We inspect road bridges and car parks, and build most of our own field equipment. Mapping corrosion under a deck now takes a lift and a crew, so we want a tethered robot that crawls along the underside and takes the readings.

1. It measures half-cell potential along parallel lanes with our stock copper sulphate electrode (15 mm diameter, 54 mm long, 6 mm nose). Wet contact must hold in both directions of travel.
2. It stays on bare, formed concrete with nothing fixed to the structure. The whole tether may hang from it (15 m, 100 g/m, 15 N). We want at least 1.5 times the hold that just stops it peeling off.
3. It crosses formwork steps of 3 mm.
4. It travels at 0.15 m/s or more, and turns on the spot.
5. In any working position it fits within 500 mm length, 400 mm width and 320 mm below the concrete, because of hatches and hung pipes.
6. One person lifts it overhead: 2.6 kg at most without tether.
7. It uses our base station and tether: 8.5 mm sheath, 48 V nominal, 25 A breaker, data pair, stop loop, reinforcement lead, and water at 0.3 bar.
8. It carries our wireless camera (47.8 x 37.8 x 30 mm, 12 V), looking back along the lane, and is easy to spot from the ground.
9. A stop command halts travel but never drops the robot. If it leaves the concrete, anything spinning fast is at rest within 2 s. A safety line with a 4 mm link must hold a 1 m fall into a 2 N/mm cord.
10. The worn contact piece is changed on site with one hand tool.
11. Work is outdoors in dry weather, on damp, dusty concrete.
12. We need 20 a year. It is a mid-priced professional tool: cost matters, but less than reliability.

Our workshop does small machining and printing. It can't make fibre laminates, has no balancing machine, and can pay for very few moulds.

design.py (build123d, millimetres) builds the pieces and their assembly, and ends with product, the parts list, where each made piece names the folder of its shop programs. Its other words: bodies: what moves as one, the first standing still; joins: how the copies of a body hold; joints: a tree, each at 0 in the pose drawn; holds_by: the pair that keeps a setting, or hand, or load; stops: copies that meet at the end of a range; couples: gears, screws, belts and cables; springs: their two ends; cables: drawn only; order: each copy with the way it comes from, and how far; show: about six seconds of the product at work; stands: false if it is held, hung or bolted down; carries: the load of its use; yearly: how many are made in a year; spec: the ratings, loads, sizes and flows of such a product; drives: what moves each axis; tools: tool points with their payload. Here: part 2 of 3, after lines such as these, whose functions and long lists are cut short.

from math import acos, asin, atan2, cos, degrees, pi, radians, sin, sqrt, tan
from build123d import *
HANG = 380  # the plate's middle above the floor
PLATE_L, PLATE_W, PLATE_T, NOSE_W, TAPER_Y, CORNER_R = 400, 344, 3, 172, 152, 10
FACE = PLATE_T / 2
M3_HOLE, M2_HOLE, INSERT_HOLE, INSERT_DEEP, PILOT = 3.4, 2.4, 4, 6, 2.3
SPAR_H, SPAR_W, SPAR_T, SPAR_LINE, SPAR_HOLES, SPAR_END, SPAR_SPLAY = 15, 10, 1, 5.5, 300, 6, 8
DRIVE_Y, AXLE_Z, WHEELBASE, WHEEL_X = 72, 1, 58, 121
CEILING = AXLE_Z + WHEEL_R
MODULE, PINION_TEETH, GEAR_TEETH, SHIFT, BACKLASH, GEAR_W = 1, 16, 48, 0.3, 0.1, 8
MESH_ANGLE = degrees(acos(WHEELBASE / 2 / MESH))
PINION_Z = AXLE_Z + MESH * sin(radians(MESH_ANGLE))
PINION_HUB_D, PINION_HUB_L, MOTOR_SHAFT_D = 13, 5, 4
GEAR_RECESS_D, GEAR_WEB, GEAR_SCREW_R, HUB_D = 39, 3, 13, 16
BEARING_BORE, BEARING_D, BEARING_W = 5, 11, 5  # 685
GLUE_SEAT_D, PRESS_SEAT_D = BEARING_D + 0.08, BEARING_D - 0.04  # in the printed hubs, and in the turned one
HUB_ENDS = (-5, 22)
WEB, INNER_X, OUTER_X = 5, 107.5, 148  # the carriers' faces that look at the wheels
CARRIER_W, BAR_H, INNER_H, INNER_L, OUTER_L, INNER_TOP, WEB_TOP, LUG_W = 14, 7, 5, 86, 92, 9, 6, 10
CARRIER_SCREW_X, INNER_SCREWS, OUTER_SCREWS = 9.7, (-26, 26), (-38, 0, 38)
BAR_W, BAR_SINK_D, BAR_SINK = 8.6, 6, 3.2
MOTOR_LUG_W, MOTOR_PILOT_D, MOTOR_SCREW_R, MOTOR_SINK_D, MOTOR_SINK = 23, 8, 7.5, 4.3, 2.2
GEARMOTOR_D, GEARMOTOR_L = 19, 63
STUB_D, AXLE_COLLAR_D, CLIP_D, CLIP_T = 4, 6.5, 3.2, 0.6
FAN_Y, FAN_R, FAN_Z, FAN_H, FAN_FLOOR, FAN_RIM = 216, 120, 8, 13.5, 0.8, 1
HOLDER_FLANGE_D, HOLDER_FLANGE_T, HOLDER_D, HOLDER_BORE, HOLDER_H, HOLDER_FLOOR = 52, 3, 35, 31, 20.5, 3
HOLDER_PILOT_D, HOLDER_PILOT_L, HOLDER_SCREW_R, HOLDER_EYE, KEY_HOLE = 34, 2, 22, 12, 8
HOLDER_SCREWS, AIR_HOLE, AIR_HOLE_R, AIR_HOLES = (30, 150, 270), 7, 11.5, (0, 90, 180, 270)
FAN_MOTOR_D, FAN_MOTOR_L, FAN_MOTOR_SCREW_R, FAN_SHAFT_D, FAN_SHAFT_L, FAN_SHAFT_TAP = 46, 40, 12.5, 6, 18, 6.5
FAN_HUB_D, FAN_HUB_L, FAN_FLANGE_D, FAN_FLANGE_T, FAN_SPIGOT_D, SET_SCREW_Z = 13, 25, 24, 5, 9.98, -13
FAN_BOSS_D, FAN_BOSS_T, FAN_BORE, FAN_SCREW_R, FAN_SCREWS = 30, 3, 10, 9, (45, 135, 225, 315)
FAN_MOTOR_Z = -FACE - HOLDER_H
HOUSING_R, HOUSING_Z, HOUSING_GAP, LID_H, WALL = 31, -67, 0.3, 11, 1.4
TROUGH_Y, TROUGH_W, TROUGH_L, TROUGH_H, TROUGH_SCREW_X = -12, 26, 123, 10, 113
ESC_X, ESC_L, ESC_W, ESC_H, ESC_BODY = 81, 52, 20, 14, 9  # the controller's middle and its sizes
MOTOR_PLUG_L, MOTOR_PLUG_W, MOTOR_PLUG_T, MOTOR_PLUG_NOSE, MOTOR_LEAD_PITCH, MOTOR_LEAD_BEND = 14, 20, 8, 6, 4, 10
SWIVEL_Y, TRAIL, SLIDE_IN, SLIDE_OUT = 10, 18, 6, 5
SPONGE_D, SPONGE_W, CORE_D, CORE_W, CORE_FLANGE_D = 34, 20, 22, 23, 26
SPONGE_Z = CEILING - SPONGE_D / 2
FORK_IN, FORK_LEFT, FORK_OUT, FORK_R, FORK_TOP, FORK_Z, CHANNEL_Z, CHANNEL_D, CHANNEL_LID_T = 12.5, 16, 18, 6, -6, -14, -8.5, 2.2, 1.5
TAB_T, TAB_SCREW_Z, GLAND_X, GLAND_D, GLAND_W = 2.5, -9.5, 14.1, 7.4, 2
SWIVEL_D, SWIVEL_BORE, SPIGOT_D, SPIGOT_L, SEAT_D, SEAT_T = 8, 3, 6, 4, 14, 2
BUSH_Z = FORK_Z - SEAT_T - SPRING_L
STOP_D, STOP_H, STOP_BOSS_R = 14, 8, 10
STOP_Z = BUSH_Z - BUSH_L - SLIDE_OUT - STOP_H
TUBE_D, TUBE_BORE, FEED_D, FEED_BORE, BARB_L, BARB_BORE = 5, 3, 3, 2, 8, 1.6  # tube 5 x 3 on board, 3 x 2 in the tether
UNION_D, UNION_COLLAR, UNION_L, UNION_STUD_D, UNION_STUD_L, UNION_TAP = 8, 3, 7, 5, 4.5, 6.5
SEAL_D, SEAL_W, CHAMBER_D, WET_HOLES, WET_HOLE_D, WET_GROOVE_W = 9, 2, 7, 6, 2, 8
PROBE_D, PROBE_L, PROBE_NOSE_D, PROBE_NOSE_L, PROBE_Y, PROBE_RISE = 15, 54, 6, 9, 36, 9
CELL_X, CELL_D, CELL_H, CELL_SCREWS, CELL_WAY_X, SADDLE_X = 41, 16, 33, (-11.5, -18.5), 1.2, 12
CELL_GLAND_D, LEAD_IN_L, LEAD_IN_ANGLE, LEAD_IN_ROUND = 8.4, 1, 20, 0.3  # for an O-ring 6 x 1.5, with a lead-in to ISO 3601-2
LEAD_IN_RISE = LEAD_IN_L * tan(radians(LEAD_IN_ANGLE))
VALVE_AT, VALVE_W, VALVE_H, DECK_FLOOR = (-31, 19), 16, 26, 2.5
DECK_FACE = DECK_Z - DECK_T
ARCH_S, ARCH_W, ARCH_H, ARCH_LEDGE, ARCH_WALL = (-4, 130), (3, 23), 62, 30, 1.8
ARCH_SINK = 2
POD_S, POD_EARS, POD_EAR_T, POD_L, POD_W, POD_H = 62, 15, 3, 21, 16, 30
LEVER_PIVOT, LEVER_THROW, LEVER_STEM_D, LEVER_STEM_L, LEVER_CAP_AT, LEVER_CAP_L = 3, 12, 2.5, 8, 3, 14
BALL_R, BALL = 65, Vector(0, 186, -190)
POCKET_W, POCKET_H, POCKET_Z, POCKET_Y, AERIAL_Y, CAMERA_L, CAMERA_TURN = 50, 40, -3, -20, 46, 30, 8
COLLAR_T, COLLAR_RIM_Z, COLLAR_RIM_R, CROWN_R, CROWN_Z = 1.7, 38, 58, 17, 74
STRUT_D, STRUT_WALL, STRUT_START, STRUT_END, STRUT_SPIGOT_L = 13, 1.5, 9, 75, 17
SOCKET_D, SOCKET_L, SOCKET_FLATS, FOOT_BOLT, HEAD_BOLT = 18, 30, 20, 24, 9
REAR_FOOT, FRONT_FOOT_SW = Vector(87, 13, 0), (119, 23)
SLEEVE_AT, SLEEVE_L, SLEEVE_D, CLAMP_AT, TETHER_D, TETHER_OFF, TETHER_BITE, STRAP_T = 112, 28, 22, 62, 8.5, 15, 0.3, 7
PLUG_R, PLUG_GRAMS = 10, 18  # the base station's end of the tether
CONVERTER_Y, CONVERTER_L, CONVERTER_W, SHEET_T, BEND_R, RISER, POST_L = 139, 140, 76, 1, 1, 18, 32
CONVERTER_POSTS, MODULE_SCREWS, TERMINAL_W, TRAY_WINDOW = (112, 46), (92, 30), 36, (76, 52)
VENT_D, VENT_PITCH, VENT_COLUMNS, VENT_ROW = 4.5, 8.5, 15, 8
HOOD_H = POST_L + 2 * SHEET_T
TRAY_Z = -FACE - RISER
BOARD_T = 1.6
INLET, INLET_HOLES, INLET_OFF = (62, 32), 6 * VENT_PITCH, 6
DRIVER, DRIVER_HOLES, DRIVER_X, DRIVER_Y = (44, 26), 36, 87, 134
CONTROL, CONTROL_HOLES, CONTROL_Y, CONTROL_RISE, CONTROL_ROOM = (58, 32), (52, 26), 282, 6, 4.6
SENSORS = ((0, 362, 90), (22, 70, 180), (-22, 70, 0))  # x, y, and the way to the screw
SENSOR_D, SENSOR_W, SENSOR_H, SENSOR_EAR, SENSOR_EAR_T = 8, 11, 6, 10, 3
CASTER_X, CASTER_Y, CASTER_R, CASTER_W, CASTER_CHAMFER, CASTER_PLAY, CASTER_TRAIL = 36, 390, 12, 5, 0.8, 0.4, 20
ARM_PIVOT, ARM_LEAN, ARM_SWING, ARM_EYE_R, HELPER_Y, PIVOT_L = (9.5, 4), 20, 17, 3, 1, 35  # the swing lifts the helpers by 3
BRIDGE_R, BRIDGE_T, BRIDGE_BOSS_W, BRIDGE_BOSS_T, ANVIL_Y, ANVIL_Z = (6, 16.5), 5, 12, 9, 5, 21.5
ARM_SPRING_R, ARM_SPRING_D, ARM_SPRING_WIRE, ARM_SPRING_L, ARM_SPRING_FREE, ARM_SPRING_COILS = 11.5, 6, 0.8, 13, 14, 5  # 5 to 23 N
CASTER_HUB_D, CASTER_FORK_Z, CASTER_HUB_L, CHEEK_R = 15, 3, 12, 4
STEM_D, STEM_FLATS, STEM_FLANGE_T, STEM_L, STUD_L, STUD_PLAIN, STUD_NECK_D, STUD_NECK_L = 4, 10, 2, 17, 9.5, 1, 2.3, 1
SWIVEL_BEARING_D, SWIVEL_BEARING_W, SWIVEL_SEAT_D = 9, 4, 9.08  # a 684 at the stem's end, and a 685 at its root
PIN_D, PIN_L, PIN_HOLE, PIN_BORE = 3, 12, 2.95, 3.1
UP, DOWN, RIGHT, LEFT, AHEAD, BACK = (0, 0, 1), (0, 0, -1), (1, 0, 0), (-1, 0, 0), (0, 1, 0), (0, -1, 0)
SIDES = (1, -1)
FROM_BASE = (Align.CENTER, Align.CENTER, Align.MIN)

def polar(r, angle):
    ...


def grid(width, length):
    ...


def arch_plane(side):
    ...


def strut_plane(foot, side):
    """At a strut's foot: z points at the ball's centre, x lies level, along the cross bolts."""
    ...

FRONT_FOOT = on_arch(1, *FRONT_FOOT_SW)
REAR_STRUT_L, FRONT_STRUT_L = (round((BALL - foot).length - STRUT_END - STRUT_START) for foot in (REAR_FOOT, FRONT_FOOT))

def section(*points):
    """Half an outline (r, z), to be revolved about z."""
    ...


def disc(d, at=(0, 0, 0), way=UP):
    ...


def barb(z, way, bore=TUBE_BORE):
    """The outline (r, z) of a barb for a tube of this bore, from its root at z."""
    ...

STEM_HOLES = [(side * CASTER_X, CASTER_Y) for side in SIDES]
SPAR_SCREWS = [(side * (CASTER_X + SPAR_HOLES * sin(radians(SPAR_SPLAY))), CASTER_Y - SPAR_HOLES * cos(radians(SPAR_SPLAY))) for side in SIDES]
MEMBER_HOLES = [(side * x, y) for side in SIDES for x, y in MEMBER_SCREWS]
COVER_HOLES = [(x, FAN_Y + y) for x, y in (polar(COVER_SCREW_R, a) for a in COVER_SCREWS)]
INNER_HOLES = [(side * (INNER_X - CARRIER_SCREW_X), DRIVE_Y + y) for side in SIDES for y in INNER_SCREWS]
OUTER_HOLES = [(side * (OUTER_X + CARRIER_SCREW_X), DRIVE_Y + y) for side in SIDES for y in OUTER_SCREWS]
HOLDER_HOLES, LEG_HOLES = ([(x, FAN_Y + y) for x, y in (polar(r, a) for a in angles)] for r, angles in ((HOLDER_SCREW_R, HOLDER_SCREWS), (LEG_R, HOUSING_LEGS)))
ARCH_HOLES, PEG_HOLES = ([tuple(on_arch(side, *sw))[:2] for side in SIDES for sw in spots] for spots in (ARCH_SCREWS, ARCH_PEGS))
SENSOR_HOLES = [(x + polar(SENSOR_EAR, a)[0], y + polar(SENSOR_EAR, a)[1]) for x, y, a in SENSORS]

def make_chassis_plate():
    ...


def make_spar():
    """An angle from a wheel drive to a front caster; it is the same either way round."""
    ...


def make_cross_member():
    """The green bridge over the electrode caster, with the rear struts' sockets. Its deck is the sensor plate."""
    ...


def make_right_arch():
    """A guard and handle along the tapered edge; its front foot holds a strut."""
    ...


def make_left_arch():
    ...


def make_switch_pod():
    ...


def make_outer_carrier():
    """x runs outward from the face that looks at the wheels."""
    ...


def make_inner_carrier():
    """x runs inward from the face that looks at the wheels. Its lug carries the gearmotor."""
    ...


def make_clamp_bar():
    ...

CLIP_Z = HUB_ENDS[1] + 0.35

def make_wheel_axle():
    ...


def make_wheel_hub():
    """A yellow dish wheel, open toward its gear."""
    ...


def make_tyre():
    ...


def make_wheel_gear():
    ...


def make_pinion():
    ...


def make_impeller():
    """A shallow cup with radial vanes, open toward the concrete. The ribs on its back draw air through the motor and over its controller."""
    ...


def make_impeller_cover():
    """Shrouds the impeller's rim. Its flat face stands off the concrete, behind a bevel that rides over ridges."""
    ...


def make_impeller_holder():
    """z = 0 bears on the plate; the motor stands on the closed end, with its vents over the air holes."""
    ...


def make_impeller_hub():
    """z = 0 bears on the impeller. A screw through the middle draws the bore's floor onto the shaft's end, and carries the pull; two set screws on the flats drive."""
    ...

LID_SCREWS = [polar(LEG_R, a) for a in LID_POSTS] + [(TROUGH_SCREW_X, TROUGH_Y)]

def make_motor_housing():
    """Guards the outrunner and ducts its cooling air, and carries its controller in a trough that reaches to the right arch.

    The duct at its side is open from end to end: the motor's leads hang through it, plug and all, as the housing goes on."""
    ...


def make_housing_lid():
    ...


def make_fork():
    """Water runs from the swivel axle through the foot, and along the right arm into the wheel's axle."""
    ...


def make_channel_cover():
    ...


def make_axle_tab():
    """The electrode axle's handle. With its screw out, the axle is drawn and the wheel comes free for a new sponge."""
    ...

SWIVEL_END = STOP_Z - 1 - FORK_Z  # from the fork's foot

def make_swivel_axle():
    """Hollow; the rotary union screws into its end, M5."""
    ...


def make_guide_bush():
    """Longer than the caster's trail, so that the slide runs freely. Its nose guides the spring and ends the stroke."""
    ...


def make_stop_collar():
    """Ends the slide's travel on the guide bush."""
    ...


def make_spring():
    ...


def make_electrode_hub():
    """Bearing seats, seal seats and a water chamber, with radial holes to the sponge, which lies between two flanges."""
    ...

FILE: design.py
WET_AXLE_ENDS, WET_AXLE_BORE, WET_AXLE_BORE_L = (-FORK_LEFT - TAB_T, FORK_OUT - 1.8), 2.5, 18.5


def make_electrode_axle():
    (first, last), r = WET_AXLE_ENDS, BEARING_BORE / 2
    with BuildPart() as axle:
        revolve(section((0, first), (r, first), (r, last - 0.4), (r - 0.4, last), (WET_AXLE_BORE / 2, last), (WET_AXLE_BORE / 2, last - WET_AXLE_BORE_L), (0, last - WET_AXLE_BORE_L - 0.75)), Axis.Z)
        extrude(disc(WET_HOLE_D, way=RIGHT), r, both=True, mode=Mode.SUBTRACT)
    return axle.part


SPONGE_BORE = CORE_D - 1.5  # stretched over the hub


def make_sponge_tyre():
    with BuildPart() as sponge:
        Cylinder(SPONGE_D / 2, SPONGE_W)
        Hole(SPONGE_BORE / 2)
    return sponge.part


def make_flow_cell():
    """The feed water sweeps across the reference electrode's porous plug, so that no air stays there. z runs away from the deck."""
    r, mouth, seat, depth = CELL_D / 2, CELL_D / 2 + 1, CELL_GLAND_D / 2, LEAD_IN_L + GLAND_W
    with BuildPart() as cell:
        revolve(section((0, 0), (r, 0), (r, CELL_H - 13), (r - 2.5, CELL_H - 10), (r - 2.5, CELL_H - 1), (r - 3.5, CELL_H), *barb(CELL_H, 1), (0, CELL_H + BARB_L)), Axis.Z)
        with BuildSketch():
            SlotCenterPoint((0, -CELL_SCREWS[1] / 2), (0, 0), 9)
            with Locations([(0, -y) for y in CELL_SCREWS]):
                Circle(1.6, mode=Mode.SUBTRACT)
        extrude(amount=3)
        extrude(disc(13, (0, 0, PROBE_RISE), LEFT), mouth)
        inlet = Plane((CELL_WAY_X, 0, PROBE_RISE), UP, BACK)
        revolve(section((0, r - 1), (2.5, r - 1), (2.5, r), *barb(r, 1), (0, r + BARB_L)).moved(inlet.location), Axis(inlet.origin, BACK))
        extrude(disc(PROBE_NOSE_D + 0.4, (2.4, 0, PROBE_RISE), LEFT), mouth + 2.4, mode=Mode.SUBTRACT)
        with BuildSketch(Plane((-mouth, 0, PROBE_RISE))) as gland:  # the O-ring's seat and its lead-in
            Polygon((-1, 0), (depth, 0), (depth, seat), (LEAD_IN_L, seat), (0, seat + LEAD_IN_RISE), (0, r), (-1, r), align=None)
            fillet(gland.vertices().sort_by_distance((0, seat))[:2], LEAD_IN_ROUND)
        revolve(axis=Axis((0, 0, PROBE_RISE), RIGHT), mode=Mode.SUBTRACT)
        extrude(disc(3, (CELL_WAY_X - 0.4, 0, PROBE_RISE)), CELL_H - PROBE_RISE - 3, mode=Mode.SUBTRACT)
        extrude(disc(BARB_BORE, (0, 0, CELL_H - 4)), BARB_L + 4, mode=Mode.SUBTRACT)
        extrude(disc(BARB_BORE, inlet.origin, BACK), r + BARB_L, mode=Mode.SUBTRACT)
    return cell.part


# ---------------------------------------------------------------- ball and mast

def strut(length, *sockets):
    with BuildPart() as tube:
        Cylinder(STRUT_D / 2, length, align=FROM_BASE)
        Hole(STRUT_D / 2 - STRUT_WALL)
        for z in (FOOT_BOLT - STRUT_START, length - HEAD_BOLT):
            extrude(disc(3.2, (0, 0, z), RIGHT), STRUT_D, both=True, mode=Mode.SUBTRACT)
        for z in sockets:  # through one wall, for the tether clamp's screw
            extrude(disc(3.2, (0, 0, z), RIGHT), STRUT_D, mode=Mode.SUBTRACT)
    return tube.part


def make_rear_strut():
    return strut(REAR_STRUT_L, CLAMP_AT - STRUT_START)


def make_front_strut():
    return strut(FRONT_STRUT_L)


STRUTS = [(strut_plane(foot, side), length) for foot, length in ((REAR_FOOT, REAR_STRUT_L), (FRONT_FOOT, FRONT_STRUT_L)) for side in SIDES]


def make_collar():
    """A blue cap on the ball, about the ball's centre, with a spigot for each strut."""
    spigot = STRUT_D / 2 - STRUT_WALL - 0.2
    with BuildPart() as collar:
        with BuildSketch(Plane.XZ):
            Circle(BALL_R + COLLAR_T)
            Polygon((0, COLLAR_RIM_Z), (COLLAR_RIM_R, COLLAR_RIM_Z), (COLLAR_RIM_R, COLLAR_RIM_Z + 3), (COLLAR_RIM_R - 8, COLLAR_RIM_Z + 5), (0, COLLAR_RIM_Z + 5), align=None)
            Polygon((0, 60), (CROWN_R, 60), (CROWN_R, CROWN_Z - 1), (CROWN_R - 1, CROWN_Z), (0, CROWN_Z), align=None)
            with Locations((CROWN_R - 3, COLLAR_RIM_Z)):
                Rectangle(BALL_R, BALL_R, align=Align.MIN, mode=Mode.INTERSECT)
        revolve(axis=Axis.Z)
        for azimuth, length in ((-14, 44), (194, 44), (90, 30)):  # windows
            with BuildSketch(Plane((0, 0, 0), (*polar(1, azimuth + 90), 0), (*polar(sin(radians(33)), azimuth), cos(radians(33))))):
                Ellipse(length / 2, 14)
            extrude(amount=2 * BALL_R, mode=Mode.SUBTRACT)
        for plane, length in STRUTS:
            end = Plane(plane.origin + plane.z_dir * (STRUT_START + length) - BALL, plane.x_dir, plane.z_dir)
            outline = section((0, -STRUT_SPIGOT_L), (spigot - 0.7, -STRUT_SPIGOT_L), (spigot, 0.7 - STRUT_SPIGOT_L), (spigot, 0), (STRUT_D / 2 + 0.5, 0), (STRUT_D / 2 + 1, 4), (STRUT_D / 2 + 4, 13), (0, 13))
            revolve(outline.moved(end.location), Axis(end.origin, end.z_dir))
            extrude(disc(PILOT, end.origin - end.z_dir * HEAD_BOLT, end.x_dir), STRUT_D, both=True, mode=Mode.SUBTRACT)
        Sphere(BALL_R + 0.05, rotation=(90, 0, 0), mode=Mode.SUBTRACT)
        split(bisect_by=Plane.XY.offset(COLLAR_RIM_Z - 0.01))
    return collar.part


def make_ball():
    with BuildPart() as ball:
        Sphere(BALL_R, rotation=(90, 0, 0))
        with BuildSketch(Plane.XZ.offset(-POCKET_Y)):
            with Locations((0, POCKET_Z)):
                RectangleRounded(POCKET_W - 2, POCKET_H - 2, 3)
        extrude(amount=BALL_R, taper=-1.5, mode=Mode.SUBTRACT)
        with BuildSketch(Plane.XZ.offset(-AERIAL_Y)):  # room for the camera's aerial
            with Locations((0, POCKET_Z)):
                RectangleRounded(POCKET_W - 10, POCKET_H - 10, 3)
        extrude(amount=AERIAL_Y - POCKET_Y + 1, taper=-1.5, mode=Mode.SUBTRACT)
    return ball.part


def make_lead_sleeve():
    """White; keeps the camera's lead on the right rear strut."""
    with BuildPart() as sleeve:
        Cylinder(SLEEVE_D / 2, SLEEVE_L, align=FROM_BASE)
        fillet(sleeve.edges().filter_by(GeomType.CIRCLE), 1)
        Hole(STRUT_D / 2 + 0.2)
        with Locations((0, STRUT_D / 2 + 1)):
            Hole(1.9)
    return sleeve.part


def clamp_ears(x):
    with BuildSketch(Plane.YZ.offset(x)) as sketch:
        RectangleRounded(TETHER_D + 16, 12, 3)
    return sketch.sketch


def tether_seat():
    """Two ridges bite into the tether's 1 mm sheath when the strap is screwed home, and squeeze it onto the whole bundle: every lead leaves the sheath above them."""
    r = TETHER_D / 2
    ridges = [(r - bite, z + dz) for z in (-3, 3) for bite, dz in ((0, -1), (TETHER_BITE, -0.3), (TETHER_BITE, 0.3), (0, 1))]
    with BuildPart() as seat:
        revolve(section((0, -12), (r, -12), *ridges, (r, 12), (0, 12)), Axis.Z)
    return seat.part


def make_tether_clamp():
    """Level, about the tether's axis; its sleeve leans with the left rear strut, and a screw pins it there."""
    plane = strut_plane(REAR_FOOT, -1)
    lean = Vector(0, plane.z_dir.dot(Vector(UP).cross(plane.x_dir)), plane.z_dir.Z)
    with BuildPart() as clamp:
        extrude(clamp_ears(0.5), TETHER_OFF - 4.5, dir=RIGHT)
        extrude(disc(SOCKET_D, (TETHER_OFF, 0, 0), lean), 11, both=True)
        extrude(disc(8, (TETHER_OFF, 0, 0), RIGHT), STRUT_D / 2 + 5)
        extrude(disc(INSERT_HOLE, (TETHER_OFF, 0, 0), RIGHT), STRUT_D, mode=Mode.SUBTRACT)
        extrude(disc(STRUT_D + 0.4, (TETHER_OFF, 0, 0), lean), 30, both=True, mode=Mode.SUBTRACT)
        add(tether_seat(), mode=Mode.SUBTRACT)
        for k in SIDES:
            extrude(disc(PILOT, (0, k * (TETHER_D / 2 + 4), 0), RIGHT), 7.4, mode=Mode.SUBTRACT)
    return clamp.part


def make_tether_strap():
    with BuildPart() as strap:
        extrude(clamp_ears(0.5), STRAP_T, dir=LEFT)
        add(tether_seat(), mode=Mode.SUBTRACT)
        for k in SIDES:
            extrude(disc(3.2, (0, k * (TETHER_D / 2 + 4), 0), RIGHT), 8, both=True, mode=Mode.SUBTRACT)
    return strap.part


# ---------------------------------------------------------------- converter and boards

def channel(plane, width, height):
    """A U of sheet that opens toward +y of the plane."""
    with BuildSketch(plane) as sketch:
        with Locations((0, height)):
            RectangleRounded(width, 2 * height, BEND_R + SHEET_T)
            RectangleRounded(width - 2 * SHEET_T, 2 * (height - SHEET_T), BEND_R, mode=Mode.SUBTRACT)
        Rectangle(width + 2, height, align=(Align.CENTER, Align.MIN), mode=Mode.INTERSECT)
    return sketch.sketch


TRAY_W, TRAY_H, NOTCH_Z = CONVERTER_W - 5, POST_L + SHEET_T - 0.5, 6
VENT_XS = [VENT_PITCH * (k - VENT_COLUMNS // 2) for k in range(VENT_COLUMNS)]
WALL_VENTS = [(x, HOOD_H / 2 + k * VENT_ROW) for x in VENT_XS for k in (-1, 0, 1)]
STUD_SPOTS = [(k * INLET_HOLES / 2, HOOD_H / 2) for k in SIDES]
TOP_VENTS = [(x, k * VENT_PITCH) for x in VENT_XS[1:-1] for k in range(-2, 3)]
STANDOFF_D = 4.2


def make_converter_tray():
    with BuildPart() as tray:
        extrude(channel(Plane.XZ, CONVERTER_L, TRAY_H), TRAY_W / 2, both=True)
        with BuildSketch(Plane.YZ):  # the terminals' notches
            with Locations((0, NOTCH_Z + TRAY_H)):
                RectangleRounded(TERMINAL_W + 2, 2 * TRAY_H, 2)
        extrude(amount=CONVERTER_L, both=True, mode=Mode.SUBTRACT)
        with Locations(grid(*CONVERTER_POSTS) + grid(*MODULE_SCREWS)):
            Hole(M3_HOLE / 2)
        with BuildSketch():  # lets air up round the module
            RectangleRounded(*TRAY_WINDOW, 4)
        extrude(amount=SHEET_T, mode=Mode.SUBTRACT)
    return tray.part


def make_converter_hood():
    with BuildPart() as hood:
        extrude(channel(Plane.YZ, CONVERTER_W, HOOD_H), CONVERTER_L / 2, both=True)
        with BuildSketch(Plane.XZ):
            with Locations([spot for spot in WALL_VENTS if spot not in STUD_SPOTS]):
                Circle(VENT_D / 2)
            with Locations(STUD_SPOTS):
                Circle(STANDOFF_D / 2)
        extrude(amount=CONVERTER_W, mode=Mode.SUBTRACT)
        with BuildSketch(Plane.XZ):
            with Locations(WALL_VENTS):
                Circle(VENT_D / 2)
        extrude(amount=-CONVERTER_W, mode=Mode.SUBTRACT)
        with BuildSketch():
            with Locations(TOP_VENTS):
                Circle(VENT_D / 2)
            with Locations(grid(*CONVERTER_POSTS)):
                Circle(M3_HOLE / 2)
        extrude(amount=SHEET_T, mode=Mode.SUBTRACT)
    return hood.part


def board(size, holes, d):
    with BuildPart() as blank:
        Box(*size, BOARD_T, align=FROM_BASE)
        with Locations(holes):
            Hole(d / 2)
    return blank.part


def make_inlet_board():
    return board(INLET, [(k * INLET_HOLES / 2, 0) for k in SIDES], 3.2)


def make_driver_board():
    return board(DRIVER, [(k * DRIVER_HOLES / 2, 0) for k in SIDES], 3.2)


def make_control_board():
    return board(CONTROL, grid(*CONTROL_HOLES), 2.4)


def shell_box(height):
    """An open box round the control board; its floor lies at z = 0."""
    with BuildPart() as box:
        with BuildSketch():
            RectangleRounded(CONTROL[0] + 1 + 2 * WALL, CONTROL[1] + 1 + 2 * WALL, 2)
        extrude(amount=height)
        with BuildSketch(Plane.XY.offset(WALL)):
            RectangleRounded(CONTROL[0] + 1, CONTROL[1] + 1, 0.6)
        extrude(amount=height, mode=Mode.SUBTRACT)
    return box.part


def make_control_tray():
    with BuildPart() as tray:
        add(shell_box(CONTROL_RISE + BOARD_T))
        with Locations(grid(*CONTROL_HOLES)):
            Cylinder(2.6, CONTROL_RISE, align=FROM_BASE)
            Hole(0.85)
    return tray.part


def make_control_lid():
    height = CONTROL_ROOM + WALL
    with BuildPart() as lid:
        add(shell_box(height))
        with Locations(grid(*CONTROL_HOLES)):
            Cylinder(2.6, height, align=FROM_BASE)
            Hole(M2_HOLE / 2 + 0.1)
        with BuildSketch():  # open notches, so that a finger reaches each plug's latch
            with GridLocations(0, CONTROL[1], 1, 2):
                RectangleRounded(CONTROL_HOLES[0] - 6, 15, 1)
        extrude(amount=height, mode=Mode.SUBTRACT)
    return lid.part


# ---------------------------------------------------------------- front casters

CASTER_AXLE_Z, HELPER_X = CEILING - FACE - CASTER_R, CASTER_HUB_D / 2 + CASTER_PLAY + CASTER_W / 2
CASTER_AXLES = [(0, -CASTER_TRAIL, CASTER_AXLE_Z), *((side * HELPER_X, HELPER_Y, CASTER_AXLE_Z) for side in SIDES)]
ARM_X, HELPER_PIN_X = HELPER_X + CASTER_W / 2 + CASTER_PLAY, HELPER_X - CASTER_W / 2 + PIN_L / 2
STEM_STEP_Z, STEM_CLIP_Z = CASTER_FORK_Z + CASTER_HUB_L - SWIVEL_BEARING_W, CASTER_FORK_Z + CASTER_HUB_L + 0.2


def make_caster_base():
    """The stem that the caster swivels on, from hexagon bar. z = 0 bears on the plate; the stud is M3."""
    r, root, collar, neck, thread = STEM_D / 2, BEARING_BORE / 2, AXLE_COLLAR_D / 2, STUD_NECK_D / 2, -STUD_PLAIN - STUD_NECK_L
    with BuildPart() as stem:
        revolve(section((0, -STUD_L), (1.1, -STUD_L), (1.5, 0.4 - STUD_L), (1.5, thread), (neck, thread), (neck, -STUD_PLAIN), (1.5, -STUD_PLAIN), (1.5, 0), (collar, 0), (collar, CASTER_FORK_Z),
                        (root, CASTER_FORK_Z), (root, STEM_STEP_Z - 0.2), (root - 0.2, STEM_STEP_Z), (r, STEM_STEP_Z), (r, STEM_L - 0.3), (r - 0.3, STEM_L), (0, STEM_L)), Axis.Z)
        with BuildSketch():
            RegularPolygon(STEM_FLATS / 2, 6, major_radius=False)
        extrude(amount=STEM_FLANGE_T)
        revolve(section((CLIP_D / 2, STEM_CLIP_Z), (r, STEM_CLIP_Z), (r, STEM_CLIP_Z + CLIP_T + 0.05), (CLIP_D / 2, STEM_CLIP_Z + CLIP_T + 0.05)), Axis.Z, mode=Mode.SUBTRACT)
    return stem.part


def about_pivot(r, ahead=0, swing=0):
    """(y, z) of a point of the arm: r from the pivot along the bridge's rear face, and ahead of that face."""
    (y, z), lean = ARM_PIVOT, radians(ARM_LEAN - swing)
    return y + r * sin(lean) + ahead * cos(lean), z + r * cos(lean) - ahead * sin(lean)


ARM_SPRING = Plane((0, *about_pivot(ARM_SPRING_R, -ARM_SPRING_L / 2)), RIGHT, (0, *polar(1, -ARM_LEAN)))  # on its seat in the fork


def spring_pockets():
    """The two seats of the arm's spring. They widen toward each other, since it bends as the arm swings."""
    r = ARM_SPRING_D / 2 + 0.2
    with BuildPart() as pockets:
        revolve(section((0, 0), (r, 0), (r + 0.6, ARM_SPRING_L / 2 - 0.5), (r, ARM_SPRING_L), (0, ARM_SPRING_L)).moved(ARM_SPRING.location), Axis(ARM_SPRING.origin, ARM_SPRING.z_dir))
    return pockets.part


def make_caster_fork():
    """A hub for two bearings, with two cheeks for the trailing wheel. Its nose carries the arm's pivot, a shelf on which the arm rests, and an anvil that seats the spring and ends the swing."""
    top, (_, y, z), (inner, outer) = CASTER_FORK_Z + CASTER_HUB_L, CASTER_AXLES[0], BRIDGE_R
    with BuildPart() as fork:
        extrude(disc(CASTER_HUB_D, (0, 0, CASTER_FORK_Z)), CASTER_HUB_L)
        with BuildSketch(Plane.YZ):
            Polygon((0, top), (y, z + CHEEK_R), (y, z - CHEEK_R), (y / 4, CASTER_FORK_Z + 2), (0, CASTER_FORK_Z + 2), align=None)
            with Locations((y, z)):
                Circle(CHEEK_R)
        extrude(amount=PIN_L / 2, both=True)
        with BuildSketch(Plane.YZ):
            Polygon((0, CASTER_FORK_Z), (ARM_PIVOT[0], CASTER_FORK_Z), about_pivot(inner - 3, BRIDGE_BOSS_T - 1), about_pivot(inner, BRIDGE_BOSS_T - 1), about_pivot(inner, 3),
                    about_pivot(inner - 1, swing=ARM_SWING), about_pivot(outer, swing=ARM_SWING), (ARM_PIVOT[0], ANVIL_Z), (ANVIL_Y, ANVIL_Z), (ANVIL_Y, top), (0, top), align=None)
            with Locations(ARM_PIVOT):
                Circle(ARM_EYE_R)
        extrude(amount=CASTER_HUB_D / 2, both=True)
        add(spring_pockets(), mode=Mode.SUBTRACT)
        extrude(disc(2 * CASTER_R + 1.6, (0, y, z), RIGHT), CASTER_W / 2 + CASTER_PLAY, both=True, mode=Mode.SUBTRACT)
        for spot in ((y, z), ARM_PIVOT):
            extrude(disc(PIN_HOLE, (0, *spot), RIGHT), CASTER_HUB_D, both=True, mode=Mode.SUBTRACT)
        extrude(disc(SWIVEL_BEARING_D - 1.2, (0, 0, CASTER_FORK_Z)), CASTER_HUB_L, mode=Mode.SUBTRACT)
        extrude(disc(BEARING_D - 1.4, (0, 0, CASTER_FORK_Z)), BEARING_W + 1.5, mode=Mode.SUBTRACT)
        extrude(disc(GLUE_SEAT_D, (0, 0, CASTER_FORK_Z)), BEARING_W, mode=Mode.SUBTRACT)
        extrude(disc(SWIVEL_SEAT_D, (0, 0, STEM_STEP_Z)), CASTER_HUB_L, mode=Mode.SUBTRACT)
    return fork.part


def make_caster_arm():
    """Two sides, each with a pin for a helper wheel, and a bridge on which the spring presses. The fork's flanks keep the wheels on their pins."""
    (inner, outer), axle = BRIDGE_R, (HELPER_Y, CASTER_AXLE_Z)
    with BuildPart() as arm:
        for thick, half in ((BRIDGE_T, PIVOT_L / 2), (BRIDGE_BOSS_T, BRIDGE_BOSS_W / 2)):
            with BuildSketch(Plane.YZ):
                Polygon(about_pivot(inner), about_pivot(inner, thick), about_pivot(outer, thick), about_pivot(outer), align=None)
            extrude(amount=half, both=True)
        for side in SIDES:
            with BuildSketch(Plane.YZ.offset(side * ARM_X)):
                Polygon(ARM_PIVOT, about_pivot(0, ARM_EYE_R), about_pivot(inner, BRIDGE_T), about_pivot(outer, BRIDGE_T), about_pivot(outer), (HELPER_Y, CASTER_AXLE_Z + ARM_EYE_R), axle, align=None)
                SlotCenterPoint([(a + b) / 2 for a, b in zip(ARM_PIVOT, axle)], axle, 2 * ARM_EYE_R)
            extrude(amount=side * (PIVOT_L / 2 - ARM_X))
            extrude(disc(2 * CHEEK_R, (side * ARM_X, *axle), (side, 0, 0)), HELPER_PIN_X + PIN_L / 2 - ARM_X)
            extrude(disc(2 * CASTER_R + 2, (side * ARM_X, *axle), (-side, 0, 0)), CASTER_W + 2 * CASTER_PLAY, mode=Mode.SUBTRACT)
        add(spring_pockets(), mode=Mode.SUBTRACT)
        for d, spot in ((PIN_HOLE, axle), (PIN_BORE, ARM_PIVOT)):
            extrude(disc(d, (0, *spot), RIGHT), PIVOT_L, both=True, mode=Mode.SUBTRACT)
    return arm.part


def make_caster_spring():
    with BuildPart() as spring:
        Cylinder(ARM_SPRING_D / 2, ARM_SPRING_L, align=FROM_BASE)
        Hole(ARM_SPRING_D / 2 - ARM_SPRING_WIRE)
    return spring.part


def make_caster_wheel():
    with BuildPart() as wheel:
        Cylinder(CASTER_R, CASTER_W)
        chamfer(wheel.edges().filter_by(GeomType.CIRCLE), CASTER_CHAMFER)
        Hole(PIN_BORE / 2)
    return wheel.part


# ---------------------------------------------------------------- bought parts

def round_part(*points):
    with BuildPart() as part:
        revolve(section(*points), Axis.Z)
    return part.part


def ring(bore, outside, height):
    return round_part((bore / 2, 0), (outside / 2, 0), (outside / 2, height), (bore / 2, height))


def make_screw(d, length, head, height, crown, key):
    with BuildPart() as screw:
        revolve(section((0, -length), (0.38 * d, -length), (d / 2, 0.12 * d - length), (d / 2, 0), (head / 2, 0), (head / 2, height - (head - crown) * 0.4), (crown / 2, height), (0, height)), Axis.Z)
        with BuildSketch(Plane.XY.offset(height)):
            RegularPolygon(key / 2, 6, major_radius=False)
        extrude(amount=-0.55 * height, mode=Mode.SUBTRACT)
    return screw.part


def make_button_screw(length):
    return make_screw(3, length, 5.7, 1.65, 2.6, 2)


def make_pin(length):
    return round_part((0, 0), (1.2, 0), (PIN_D / 2, 0.3), (PIN_D / 2, length - 0.3), (1.2, length), (0, length))


def make_set_screw(d, length):
    return round_part((0, -length), (0.38 * d, -length), (d / 2, 0.12 * d - length), (d / 2, 0), (d / 4, 0), (d / 4, -1.5), (0, -1.5))


def make_lock_nut(d, flats, body, height):
    with BuildPart() as nut:
        with BuildSketch():
            RegularPolygon(flats / 2, 6, major_radius=False)
        extrude(amount=body)
        revolve(section((0, body), (0.47 * flats, body), (0.4 * flats, height), (0, height)), Axis.Z)
        Hole(d / 2)
    return nut.part


def make_standoff(length, stud):
    with BuildPart() as standoff:
        with BuildSketch():
            RegularPolygon(2.75, 6, major_radius=False)
        extrude(amount=length)
        extrude(disc(3, (0, 0, length), DOWN), 8, mode=Mode.SUBTRACT)
        if stud:
            extrude(disc(3, way=DOWN), stud)
        else:
            extrude(disc(3), 8, mode=Mode.SUBTRACT)
    return standoff.part


def make_e_clip():
    with BuildPart() as clip:
        with BuildSketch():
            Circle(3.5)
            Circle(CLIP_D / 2, mode=Mode.SUBTRACT)
            Rectangle(2.7, 4, align=(Align.CENTER, Align.MIN), mode=Mode.SUBTRACT)
        extrude(amount=CLIP_T)
    return clip.part

def make_o_ring(bore):
    with BuildPart() as seal:
        Torus(bore / 2 + 0.75, 0.75)
    return seal.part


def flatted_shaft(d, start, end, flat_from, flats):
    with BuildPart() as shaft:
        extrude(disc(d, (0, 0, start)), end - start)
        with Locations([(k * d, 0, flat_from) for k in flats]):
            Box(d + 1, d, end, align=FROM_BASE, mode=Mode.SUBTRACT)
    return shaft.part


def make_gearmotor():
    """Gearhead, motor and encoder; its face lies at z = 0."""
    r, bore = GEARMOTOR_D / 2, MOTOR_SHAFT_D / 2 + 0.05
    with BuildPart() as motor:
        revolve(section((bore, 2), (MOTOR_PILOT_D / 2 - 0.02, 2), (MOTOR_PILOT_D / 2 - 0.02, 0), (r, 0), (r, -25), (r - 0.5, -25), (r - 0.5, -26), (r, -26), (r, 8 - GEARMOTOR_L),
                        (r - 1.5, 8 - GEARMOTOR_L), (r - 1.5, -GEARMOTOR_L), (0, -GEARMOTOR_L), (0, -8.1), (bore, -8.1)), Axis.Z)
        with Locations((MOTOR_SCREW_R, 0), (-MOTOR_SCREW_R, 0)):
            Cylinder(1, 5, align=(Align.CENTER, Align.CENTER, Align.MAX), mode=Mode.SUBTRACT)
    return motor.part


def make_fan_stator():
    """The outrunner's foot, bearing tube and windings; its face lies at z = 0."""
    r, bore = FAN_MOTOR_D / 2, FAN_SHAFT_D / 2 + 0.05
    with BuildPart() as stator:
        revolve(section((bore, 1.5), (HOLDER_EYE / 2 - 0.05, 1.5), (HOLDER_EYE / 2 - 0.05, 0), (r - 1.5, 0), (r, -2), (r, -7), (7, -7), (7, -10), (r - 3.5, -10), (r - 3.5, 6 - FAN_MOTOR_L), (bore, 6 - FAN_MOTOR_L)), Axis.Z)
        with Locations([polar(FAN_MOTOR_SCREW_R, a) for a in FAN_SCREWS]):
            Cylinder(1.5, 6, align=(Align.CENTER, Align.CENTER, Align.MAX), mode=Mode.SUBTRACT)
        with Locations([polar(AIR_HOLE_R, a) for a in AIR_HOLES]):
            Hole(AIR_HOLE / 2)
    return stator.part


def make_fan_rotor():
    r = FAN_MOTOR_D / 2
    with BuildPart() as rotor:
        revolve(section((0, -FAN_MOTOR_L), (r - 4, -FAN_MOTOR_L), (r, 4 - FAN_MOTOR_L), (r, -8), (r - 3, -8), (r - 3, 5 - FAN_MOTOR_L), (0, 5 - FAN_MOTOR_L)), Axis.Z)
        with PolarLocations(AIR_HOLE_R + 1, 6):
            Hole(4.5)
        add(flatted_shaft(FAN_SHAFT_D, 2 - FAN_MOTOR_L, FAN_SHAFT_L, 5, SIDES))
        extrude(disc(3, (0, 0, FAN_SHAFT_L), DOWN), FAN_SHAFT_TAP, mode=Mode.SUBTRACT)
    return rotor.part


def make_block(length, width, height, radius):
    with BuildPart() as block:
        Box(length, width, height, align=FROM_BASE)
        fillet(block.edges().filter_by(Axis.Z), radius)
    return block.part


def make_converter():
    """Carrier, a finned eighth-brick module and a terminal block at each end."""
    with BuildPart() as converter:
        Box(MODULE_SCREWS[0] + 8, MODULE_SCREWS[1] + 8, NOTCH_Z + 1, align=FROM_BASE)
        with Locations((0, 0, NOTCH_Z + 1)):
            Box(CONVERTER_L + 4, TERMINAL_W, 2, align=FROM_BASE)
            Box(58, 23, 10, align=FROM_BASE)
            with GridLocations(7, 0, 9, 1):
                Box(1.2, 23, 21, align=FROM_BASE)
            with GridLocations(CONVERTER_L - 6, 0, 2, 1):
                Box(10, TERMINAL_W, 14, align=FROM_BASE)
        with Locations(grid(*MODULE_SCREWS)):
            Cylinder(1.5, 7, align=FROM_BASE, mode=Mode.SUBTRACT)
    return converter.part


def plug_nose(plane, grip=0):
    """The nose of the motor's plug; one corner is cut off as a key."""
    with BuildSketch(plane) as nose:
        Rectangle(MOTOR_PLUG_W - 3, MOTOR_PLUG_T - 2 + grip)
        chamfer(nose.vertices().group_by(Axis.X)[-1].sort_by(Axis.Y)[-1], 2)
    return nose.sketch


MOTOR_SOCKET = Plane((-ESC_L / 2, 0, ESC_BODY / 2), AHEAD, RIGHT)


def make_impeller_controller():
    """Its fins lie along the trough, in the cooling air; the motor's socket is in its inner end."""
    with BuildPart() as controller:
        Box(ESC_L, ESC_W, ESC_BODY, align=FROM_BASE)
        chamfer(controller.edges().filter_by(Axis.X), 0.6)
        with GridLocations(0, 3, 1, 6):
            Box(ESC_L - 12, 1, ESC_H, align=FROM_BASE)
        extrude(plug_nose(MOTOR_SOCKET), MOTOR_PLUG_NOSE, mode=Mode.SUBTRACT)
    return controller.part


def make_motor_plug():
    with BuildPart() as body:
        with BuildSketch():
            RectangleRounded(MOTOR_PLUG_W, MOTOR_PLUG_T, 2)
        extrude(amount=-MOTOR_PLUG_L)
        extrude(plug_nose(Plane.XY, 0.04), MOTOR_PLUG_NOSE)
    return body.part


def make_surface_sensor():
    """z = 0 bears on the plate, and its window ends flush with the far face."""
    with BuildPart() as sensor:
        add(make_block(SENSOR_W, SENSOR_W, SENSOR_H, 2))
        with BuildSketch():
            SlotCenterPoint((SENSOR_EAR / 2, 0), (SENSOR_EAR, 0), 7)
            with Locations((SENSOR_EAR, 0)):
                Circle(1.5, mode=Mode.SUBTRACT)  # M3
        extrude(amount=SENSOR_EAR_T)
        extrude(disc(SENSOR_D, way=DOWN), PLATE_T)
        chamfer(sensor.edges().sort_by(Axis.Z)[0], 0.5)
    return sensor.part


def make_union_rotor():
    """Its collar seals on z = 0; the stud is M5."""
    return round_part((1, -UNION_STUD_L), (2, -UNION_STUD_L), (UNION_STUD_D / 2, 0.5 - UNION_STUD_L), (UNION_STUD_D / 2, 0), (UNION_D / 2, 0), (UNION_D / 2, UNION_COLLAR), (2, UNION_COLLAR),
                      (2, UNION_COLLAR + 4), (1, UNION_COLLAR + 4))


def make_union_body():
    end = UNION_COLLAR + UNION_L
    return round_part((2.03, UNION_COLLAR + 0.05), (UNION_D / 2, UNION_COLLAR + 0.05), (UNION_D / 2, end - 1), (UNION_D / 2 - 1, end), *barb(end, 1), (BARB_BORE / 2, end + BARB_L),
                      (BARB_BORE / 2, UNION_COLLAR + 4.05), (2.03, UNION_COLLAR + 4.05))


def make_camera():
    with BuildPart() as camera:
        add(make_block(POCKET_W - 2.2, POCKET_H - 2.2, CAMERA_L, 3))
        fillet(camera.edges().group_by(Axis.Z)[-1], 2)
    return camera.part


def make_reference_electrode():
    """Its shoulder lies at z = 0. The nose is ordered with a tapered end, which opens the O-ring."""
    nose, back = PROBE_NOSE_D / 2, PROBE_NOSE_L - PROBE_L
    return round_part((0, PROBE_NOSE_L), (nose - LEAD_IN_RISE, PROBE_NOSE_L), (nose, PROBE_NOSE_L - LEAD_IN_L), (nose, 0), (PROBE_D / 2, 0), (PROBE_D / 2, 14 - PROBE_L), (3, back), (0, back))


def make_feed_valve():
    """A needle valve with its knob; the barbs point to the tether and to the flow cell."""
    with BuildPart() as valve:
        add(make_block(VALVE_W, VALVE_W, VALVE_H, 4))
        revolve(section((0, VALVE_H), (4, VALVE_H), (3, VALVE_H + 8), (5, VALVE_H + 9), (5, VALVE_H + 16), (3.5, VALVE_H + 18), (0, VALVE_H + 18)), Axis.Z)
        for out, bore in ((LEFT, FEED_BORE), (BACK, TUBE_BORE)):
            port = Plane((0, 0, VALVE_H - 5), UP, out)
            revolve(section((0, VALVE_W / 2), *barb(VALVE_W / 2, 1, bore), (0, VALVE_W / 2 + BARB_L)).moved(port.location), Axis(port.origin, out))
        extrude(disc(3), 7, mode=Mode.SUBTRACT)
    return valve.part


LEVER = Plane((0, 0, LEVER_PIVOT), RIGHT, (0, *polar(1, 90 - LEVER_THROW)))


def make_toggle_switch():
    """Its lever is locked in both positions, and moves only while its cap is pulled out. It is drawn on."""
    with BuildPart() as switch:
        extrude(disc(6, (0, 0, -3)), 8)
        extrude(disc(LEVER_STEM_D, LEVER.origin, LEVER.z_dir), LEVER_STEM_L)
        with Locations((0, 0, -13)):
            Box(11.4, 12.7, 10, align=FROM_BASE)
        with Locations((0, 0, -18)), GridLocations(4.8, 4.7, 2, 3):
            Box(1, 0.8, 5, align=FROM_BASE)
    return switch.part


def make_lever_cap():
    bore, depth = LEVER_STEM_D / 2, LEVER_STEM_L - LEVER_CAP_AT
    return round_part((bore, 0), (2, 0), (2, 6), (2.6, LEVER_CAP_L - 3), (2.6, LEVER_CAP_L - 0.8), (1.8, LEVER_CAP_L), (0, LEVER_CAP_L), (0, depth + 1), (bore, depth + 1))


def make_plain_nut(d, flats):
    with BuildPart() as nut:
        with BuildSketch():
            RegularPolygon(flats / 2, 6, major_radius=False)
            Circle(d / 2, mode=Mode.SUBTRACT)
        extrude(amount=2)
    return nut.part


# ---------------------------------------------------------------- places

LIFT = Pos(0, 0, HANG)


def place(at, way=UP, x=None):
    return LIFT * Plane(at, x or (AHEAD if way[0] else RIGHT), way).location


def through(holes, z, way):
    """Places at z in the plate's holes."""
    return [place((x, y, z), way) for x, y in holes]


def drive_unit(side):
    return LIFT * Pos(0, DRIVE_Y) * Rot(0, 0, 90 - 90 * side)


def wheel_place(side, end):
    """Turned so that the gear's teeth fall between the pinion's."""
    toward = MESH_ANGLE if end < 0 else 180 - MESH_ANGLE
    turn = toward - (0.5 - (toward + 180) * PINION_TEETH / 360 % 1) * 360 / GEAR_TEETH
    return drive_unit(side) * Plane((WHEEL_X, end * WHEELBASE / 2, AXLE_Z), AHEAD, RIGHT).location * Rot(0, 0, turn)


WHEELS = [wheel_place(side, side * end) for side in SIDES for end in (-1, 1)]  # right rear, right front, left rear, left front
PINIONS = [drive_unit(side) * Plane((WHEEL_X, 0, PINION_Z), AHEAD, RIGHT).location for side in SIDES]
GEARMOTORS = [p * Pos(0, 0, INNER_X - WEB - WHEEL_X) for p in PINIONS]
FAN = LIFT * Pos(0, FAN_Y)
CASTER = LIFT * Pos(0, SWIVEL_Y)
SPONGE = place((0, SWIVEL_Y - TRAIL, SPONGE_Z), RIGHT, AHEAD)
FLIP = Rot(180, 0, 0)
ESC = FAN * Pos(ESC_X, TROUGH_Y, HOUSING_Z + TROUGH_H - WALL) * FLIP
MOTOR_PLUG = ESC * MOTOR_SOCKET.location
FRONT_CASTERS = through(STEM_HOLES, FACE, UP)
BEARINGS = [*(w * Pos(0, 0, z) for w in WHEELS for z in (HUB_ENDS[0], HUB_ENDS[1] - BEARING_W)), *(SPONGE * Pos(0, 0, z) for z in (-CORE_W / 2, CORE_W / 2 - BEARING_W)),
            *(p * Pos(0, 0, CASTER_FORK_Z) for p in FRONT_CASTERS)]
CASTER_WHEELS = [p * Pos(*axle) * Rot(0, 90, 0) for p in FRONT_CASTERS for axle in CASTER_AXLES]
CASTER_PINS = [p * Pos(k * HELPER_PIN_X, y, z) * Rot(0, 90, 0) for p in FRONT_CASTERS for k, (_, y, z) in zip((0, *SIDES), CASTER_AXLES)]
ARM_PIVOTS, ARM_SPRINGS = [p * Pos(0, *ARM_PIVOT) * Rot(0, 90, 0) for p in FRONT_CASTERS], [p * ARM_SPRING.location for p in FRONT_CASTERS]
SENSOR_PLACES = [place((x, y, -FACE), DOWN, (*polar(1, a), 0)) for x, y, a in SENSORS]
SPARS = [place((side * CASTER_X, CASTER_Y, -FACE), DOWN, (*polar(side, 90 + side * SPAR_SPLAY), 0)) * Pos(-side * SPAR_HOLES / 2, -SPAR_LINE) for side in SIDES]
UNION = CASTER * Pos(0, 0, FORK_Z + SWIVEL_END) * FLIP
TAB_SCREW = place((-FORK_LEFT, SWIVEL_Y - TRAIL, TAB_SCREW_Z), LEFT)
MASTS = [LIFT * plane.location for plane, _ in STRUTS]
FOOT_BOLTS = [m * Pos(0, 0, FOOT_BOLT) * Rot(0, turn, 0) for m, turn in zip(MASTS, (-90, -90, 90, 90))]
HEAD_BOLTS = [m * Pos(0, 0, STRUT_START + length - HEAD_BOLT) * Rot(0, 90, 0) for m, (_, length) in zip(MASTS, STRUTS)]
CLAMP_POINT = STRUTS[1][0].from_local_coords((-TETHER_OFF, 0, CLAMP_AT))
CLAMP = place(CLAMP_POINT, UP, STRUTS[1][0].x_dir)
PLUG = Plane((-190, 130, PLUG_R), z_dir=(-0.7, 0.7, 0)).location
SET_SCREWS = [CASTER * Pos(0, -SWIVEL_D / 2 - 5, STOP_Z + STOP_H / 2) * Rot(90, 0, 0), place((SADDLE_X, PROBE_Y, DECK_FACE - PROBE_RISE - PROBE_D / 2 - 5), DOWN)]  # stop collar, reference electrode
CLAMP_SCREW = CLAMP * Pos(TETHER_OFF + STRUT_D / 2 + 5, 0) * Rot(0, 90, 0)
TRAY = place((0, CONVERTER_Y, TRAY_Z), DOWN)
HOOD = place((0, CONVERTER_Y, TRAY_Z - HOOD_H))
INLET_Y, INLET_Z = CONVERTER_Y - CONVERTER_W / 2 + SHEET_T - INLET_OFF, TRAY_Z - HOOD_H / 2
CONTROL_BOX = place((0, CONTROL_Y, -FACE), DOWN)
CONTROL_BOARD, INLET_BOARD = CONTROL_BOX * Pos(0, 0, CONTROL_RISE), place((0, INLET_Y, INLET_Z), BACK)
CONTROL_LID = CONTROL_BOARD * Pos(0, 0, BOARD_T + CONTROL_ROOM + WALL)
DRIVERS = [place((side * DRIVER_X, DRIVER_Y, TRAY_Z), DOWN, (0, side, 0)) for side in SIDES]
RECEIVER = LIFT * arch_plane(1).location * Plane((ARCH_S[1], 13, -19), UP, RIGHT).location
CELL = place((CELL_X, PROBE_Y, DECK_FACE), DOWN)
PROBE = place((CELL_X - CELL_D / 2 - 1, PROBE_Y, DECK_FACE - PROBE_RISE), RIGHT, AHEAD)
POD = LIFT * arch_plane(1).location * Pos(POD_S, sum(ARCH_W) / 2, -ARCH_H) * FLIP
LEVER_CAP = POD * Pos(0, 0, POD_H) * LEVER.offset(LEVER_CAP_AT).location
BALL_PLACE = place(BALL) * Rot(0, 0, CAMERA_TURN)
CAMERA = BALL_PLACE * Plane((0, POCKET_Y, POCKET_Z), RIGHT, BACK).location
VALVE = place((*VALVE_AT, DECK_FACE), DOWN)

if __name__ == "__main__":
    hub, tyre, gear, axle, pinion = make_wheel_hub(), make_tyre(), make_wheel_gear(), make_wheel_axle(), make_pinion()
    inner_carrier, outer_carrier, clamp_bar = make_inner_carrier(), make_outer_carrier(), make_clamp_bar()
    gearmotor, output_shaft = make_gearmotor(), flatted_shaft(MOTOR_SHAFT_D, -8, 16, 4, [1])
    inner_ring, outer_ring, e_clip, seal = ring(BEARING_BORE, 6.9, BEARING_W), ring(7.3, BEARING_D, BEARING_W), make_e_clip(), ring(BEARING_BORE, SEAL_D, SEAL_W)
    rear_strut, front_strut, driver_board = make_rear_strut(), make_front_strut(), make_driver_board()
    caster_base, caster_fork, caster_wheel, spar = make_caster_base(), make_caster_fork(), make_caster_wheel(), make_spar()
    caster_arm, caster_spring, sensor = make_caster_arm(), make_caster_spring(), make_surface_sensor()
    swivel_inner_ring, swivel_outer_ring = ring(STEM_D, 5.6, SWIVEL_BEARING_W), ring(6, SWIVEL_BEARING_D, SWIVEL_BEARING_W)
    button = {length: make_button_screw(length) for length in (6, 8, 10, 25)}
    tapping = {length: make_screw(2.9, length, 5.5, 2.4, 3.6, 2) for length in (9.5, 13)}
    bar_screw, arch_screw, motor_screw, box_screw = make_screw(3, 12, 5.5, 3, 5, 2.5), make_screw(3, 35, 5.5, 3, 5, 2.5), make_screw(2, 6, 3.8, 2, 3.5, 1.5), make_screw(2.2, 13, 4.2, 1.8, 2.8, 1.5)
    nut, insert, clinch = make_lock_nut(3, 5.5, 2.4, 4), round_part((1.5, 0), (2, 0), (2, -4), (1.5, -4)), ring(3, STANDOFF_D, INLET_OFF)
    pin, pivot_pin = make_pin(PIN_L), make_pin(PIVOT_L)
    riser, post, set_m3, set_m4 = make_standoff(RISER, 0), make_standoff(POST_L, 6), make_set_screw(3, 5), make_set_screw(4, 4)
    assembly = Compound(children=[
        LIFT * make_chassis_plate(),  # Chassis plate-1
        *[p * spar for p in SPARS],  # Spar
        *[p * button[10] for p in through(SPAR_SCREWS, FACE, UP)],  # Spar screw
        *[p * nut for p in through(SPAR_SCREWS, -FACE - SPAR_T, DOWN)],  # Spar nut
        LIFT * make_cross_member(),  # Cross member-1
        LIFT * arch_plane(1).location * make_right_arch(),  # Right arch-1
        LIFT * arch_plane(-1).location * make_left_arch(),  # Left arch-1
        POD * make_switch_pod(),  # Switch pod-1
        POD * Pos(0, 0, POD_H) * make_toggle_switch(),  # Suction switch-1
        POD * Pos(0, 0, POD_H) * make_plain_nut(6, 8),  # Switch nut-1
        LEVER_CAP * make_lever_cap(),  # Lever cap-1
        RECEIVER * make_block(22, 13, 7, 1.5),  # Receiver-1
        *[drive_unit(side) * Pos(OUTER_X, 0) * outer_carrier for side in SIDES],  # Outer carrier
        *[drive_unit(side) * Pos(INNER_X, 0) * Rot(0, 0, 180) * inner_carrier for side in SIDES],  # Inner carrier
        *[drive_unit(side) * Pos(OUTER_X + CARRIER_SCREW_X, 0, FACE) * Rot(0, 0, 90) * clamp_bar for side in SIDES],  # Clamp bar
        *[p * gearmotor for p in GEARMOTORS],  # Gearmotor
        *[p * output_shaft for p in GEARMOTORS],  # Gearmotor shaft
        *[p * pinion for p in PINIONS],  # Pinion
        *[p * Pos(MOTOR_SHAFT_D / 2 - 0.5 + 5, 0, -GEAR_W - PINION_HUB_L / 2) * Rot(0, 90, 0) * set_m3 for p in PINIONS],  # Set screw M3
        *[p * Pos(k * MOTOR_SCREW_R, 0, WEB - MOTOR_SINK) * motor_screw for p in GEARMOTORS for k in SIDES],  # Gearmotor screw
        *[w * axle for w in WHEELS],  # Wheel axle
        *[w * hub for w in WHEELS],  # Wheel hub
        *[w * tyre for w in WHEELS],  # Tyre
        *[w * gear for w in WHEELS],  # Wheel gear
        *[w * Pos(*polar(GEAR_SCREW_R, a), -GEAR_WEB) * FLIP * tapping[9.5] for w in WHEELS for a in (0, 120, 240)],  # Gear screw
        *[w * Pos(0, 0, CLIP_Z) * e_clip for w in WHEELS],  # Circlip
        *[p * inner_ring for p in BEARINGS],  # Bearing inner ring
        *[p * outer_ring for p in BEARINGS],  # Bearing outer ring
        *[p * bar_screw for p in through(OUTER_HOLES, FACE + BAR_H - BAR_SINK, UP)],  # Bar screw
        *[p * button[8] for p in through(INNER_HOLES, FACE, UP)],  # Carrier screw
        *[p * caster_base for p in FRONT_CASTERS],  # Caster base
        *[p * caster_fork for p in FRONT_CASTERS],  # Caster fork
        *[p * caster_arm for p in FRONT_CASTERS],  # Caster arm
        *[p * caster_spring for p in ARM_SPRINGS],  # Caster spring
        *[p * Pos(0, 0, -PIVOT_L / 2) * pivot_pin for p in ARM_PIVOTS],  # Arm pivot
        *[p * caster_wheel for p in CASTER_WHEELS],  # Caster wheel
        *[p * Pos(0, 0, -PIN_L / 2) * pin for p in CASTER_PINS],  # Caster pin
        *[p * Pos(0, 0, STEM_STEP_Z) * swivel_inner_ring for p in FRONT_CASTERS],  # Swivel inner ring
        *[p * Pos(0, 0, STEM_STEP_Z) * swivel_outer_ring for p in FRONT_CASTERS],  # Swivel outer ring
        *[p * Pos(0, 0, STEM_CLIP_Z) * e_clip for p in FRONT_CASTERS],  # Circlip
        *[p * nut for p in through(STEM_HOLES, -FACE - SPAR_T, DOWN)],  # Caster nut
        *[p * sensor for p in SENSOR_PLACES],  # Surface sensor
        *[p * button[6] for p in through(SENSOR_HOLES, FACE, UP)],  # Sensor screw
        FAN * Pos(0, 0, FAN_Z) * make_impeller(),  # Impeller-1
        FAN * Pos(0, 0, FAN_Z) * make_impeller_hub(),  # Impeller hub-1
        FAN * Pos(0, 0, FAN_Z + FAN_BOSS_T) * make_screw(3, 20, 5.5, 3, 5, 2.5),  # Hub screw-1
        *[FAN * Pos(*polar(FAN_SCREW_R, a), FAN_Z + FAN_BOSS_T) * button[8] for a in FAN_SCREWS],  # Impeller screw
        *[FAN * Pos(k * (FAN_SHAFT_D / 2 - 0.5 + 4), 0, SET_SCREW_Z) * Rot(0, 90 * k, 0) * set_m4 for k in SIDES],  # Set screw M4
        FAN * Pos(0, 0, -FACE) * make_impeller_holder(),  # Impeller holder-1
        FAN * Pos(0, 0, FAN_MOTOR_Z) * make_fan_stator(),  # Impeller motor stator-1
        FAN * Pos(0, 0, FAN_MOTOR_Z) * make_fan_rotor(),  # Impeller motor rotor-1
        *[FAN * Pos(*polar(FAN_MOTOR_SCREW_R, a), FAN_MOTOR_Z + HOLDER_FLOOR) * button[8] for a in FAN_SCREWS],  # Impeller motor screw
        *[p * button[6] for p in through(HOLDER_HOLES, FACE, UP)],  # Holder screw
        FAN * Pos(0, 0, FACE) * make_impeller_cover(),  # Impeller cover-1
        *[p * insert for p in through(COVER_HOLES, FACE, DOWN)],  # Cover insert
        *[p * button[8] for p in through(COVER_HOLES, -FACE, DOWN)],  # Cover screw
        FAN * make_motor_housing(),  # Motor housing-1
        FAN * make_housing_lid(),  # Housing lid-1
        ESC * make_impeller_controller(),  # Impeller controller-1
        MOTOR_PLUG * make_motor_plug(),  # Motor plug-1
        *[p * insert for p in through(LEG_HOLES, -FACE, UP)],  # Housing insert
        *[p * button[8] for p in through(LEG_HOLES, FACE, UP)],  # Housing screw
        *[FAN * Pos(x, y, HOUSING_Z - 2) * FLIP * tapping[9.5] for x, y in LID_SCREWS],  # Lid screw
        CASTER * make_fork(),  # Fork-1
        CASTER * Pos(FORK_OUT, 0) * make_channel_cover(),  # Channel cover-1
        CASTER * Pos(0, 0, FORK_Z) * make_swivel_axle(),  # Swivel axle-1
        UNION * make_union_rotor(),  # Union rotor-1
        UNION * make_union_body(),  # Union body-1
        CASTER * Pos(0, 0, BUSH_Z) * make_guide_bush(),  # Guide bush-1
        CASTER * Pos(0, 0, BUSH_Z) * make_spring(),  # Spring-1
        CASTER * Pos(0, 0, STOP_Z) * make_stop_collar(),  # Stop collar-1
        SPONGE * make_electrode_hub(),  # Electrode hub-1
        SPONGE * make_electrode_axle(),  # Electrode axle-1
        CASTER * Pos(-FORK_LEFT, 0) * make_axle_tab(),  # Axle tab-1
        TAB_SCREW * insert,  # Tab insert-1
        TAB_SCREW * Pos(0, 0, TAB_T) * button[8],  # Tab screw-1
        SPONGE * Pos(0, 0, GLAND_X) * make_o_ring(BEARING_BORE),  # Axle O-ring-1
        SPONGE * make_sponge_tyre(),  # Sponge tyre-1
        *[SPONGE * Rot(90 - 90 * k, 0, 0) * Pos(0, 0, CORE_W / 2 - BEARING_W - SEAL_W - 0.3) * seal for k in SIDES],  # Lip seal
        CELL * make_flow_cell(),  # Flow cell-1
        *[CELL * Pos(0, -y, 3) * tapping[9.5] for y in CELL_SCREWS],  # Cell screw
        PROBE * make_reference_electrode(),  # Reference electrode-1
        PROBE * Pos(0, 0, LEAD_IN_L + GLAND_W / 2) * make_o_ring(PROBE_NOSE_D),  # O-ring-1
        VALVE * make_feed_valve(),  # Feed valve-1
        VALVE * Pos(0, 0, -DECK_FLOOR) * FLIP * button[8],  # Valve screw-1
        *[p * set_m3 for p in SET_SCREWS],  # Set screw M3
        *[p * insert for p in SET_SCREWS],  # Set screw insert
        *[p * insert for p in through(MEMBER_HOLES, -FACE, UP)],  # Member insert
        *[p * button[8] for p in through(MEMBER_HOLES, FACE, UP)],  # Member screw
        *[p * arch_screw for p in through(ARCH_HOLES, ARCH_SINK - ARCH_LEDGE, DOWN)],  # Arch screw
        *[p * nut for p in through(ARCH_HOLES, FACE, UP)],  # Arch nut
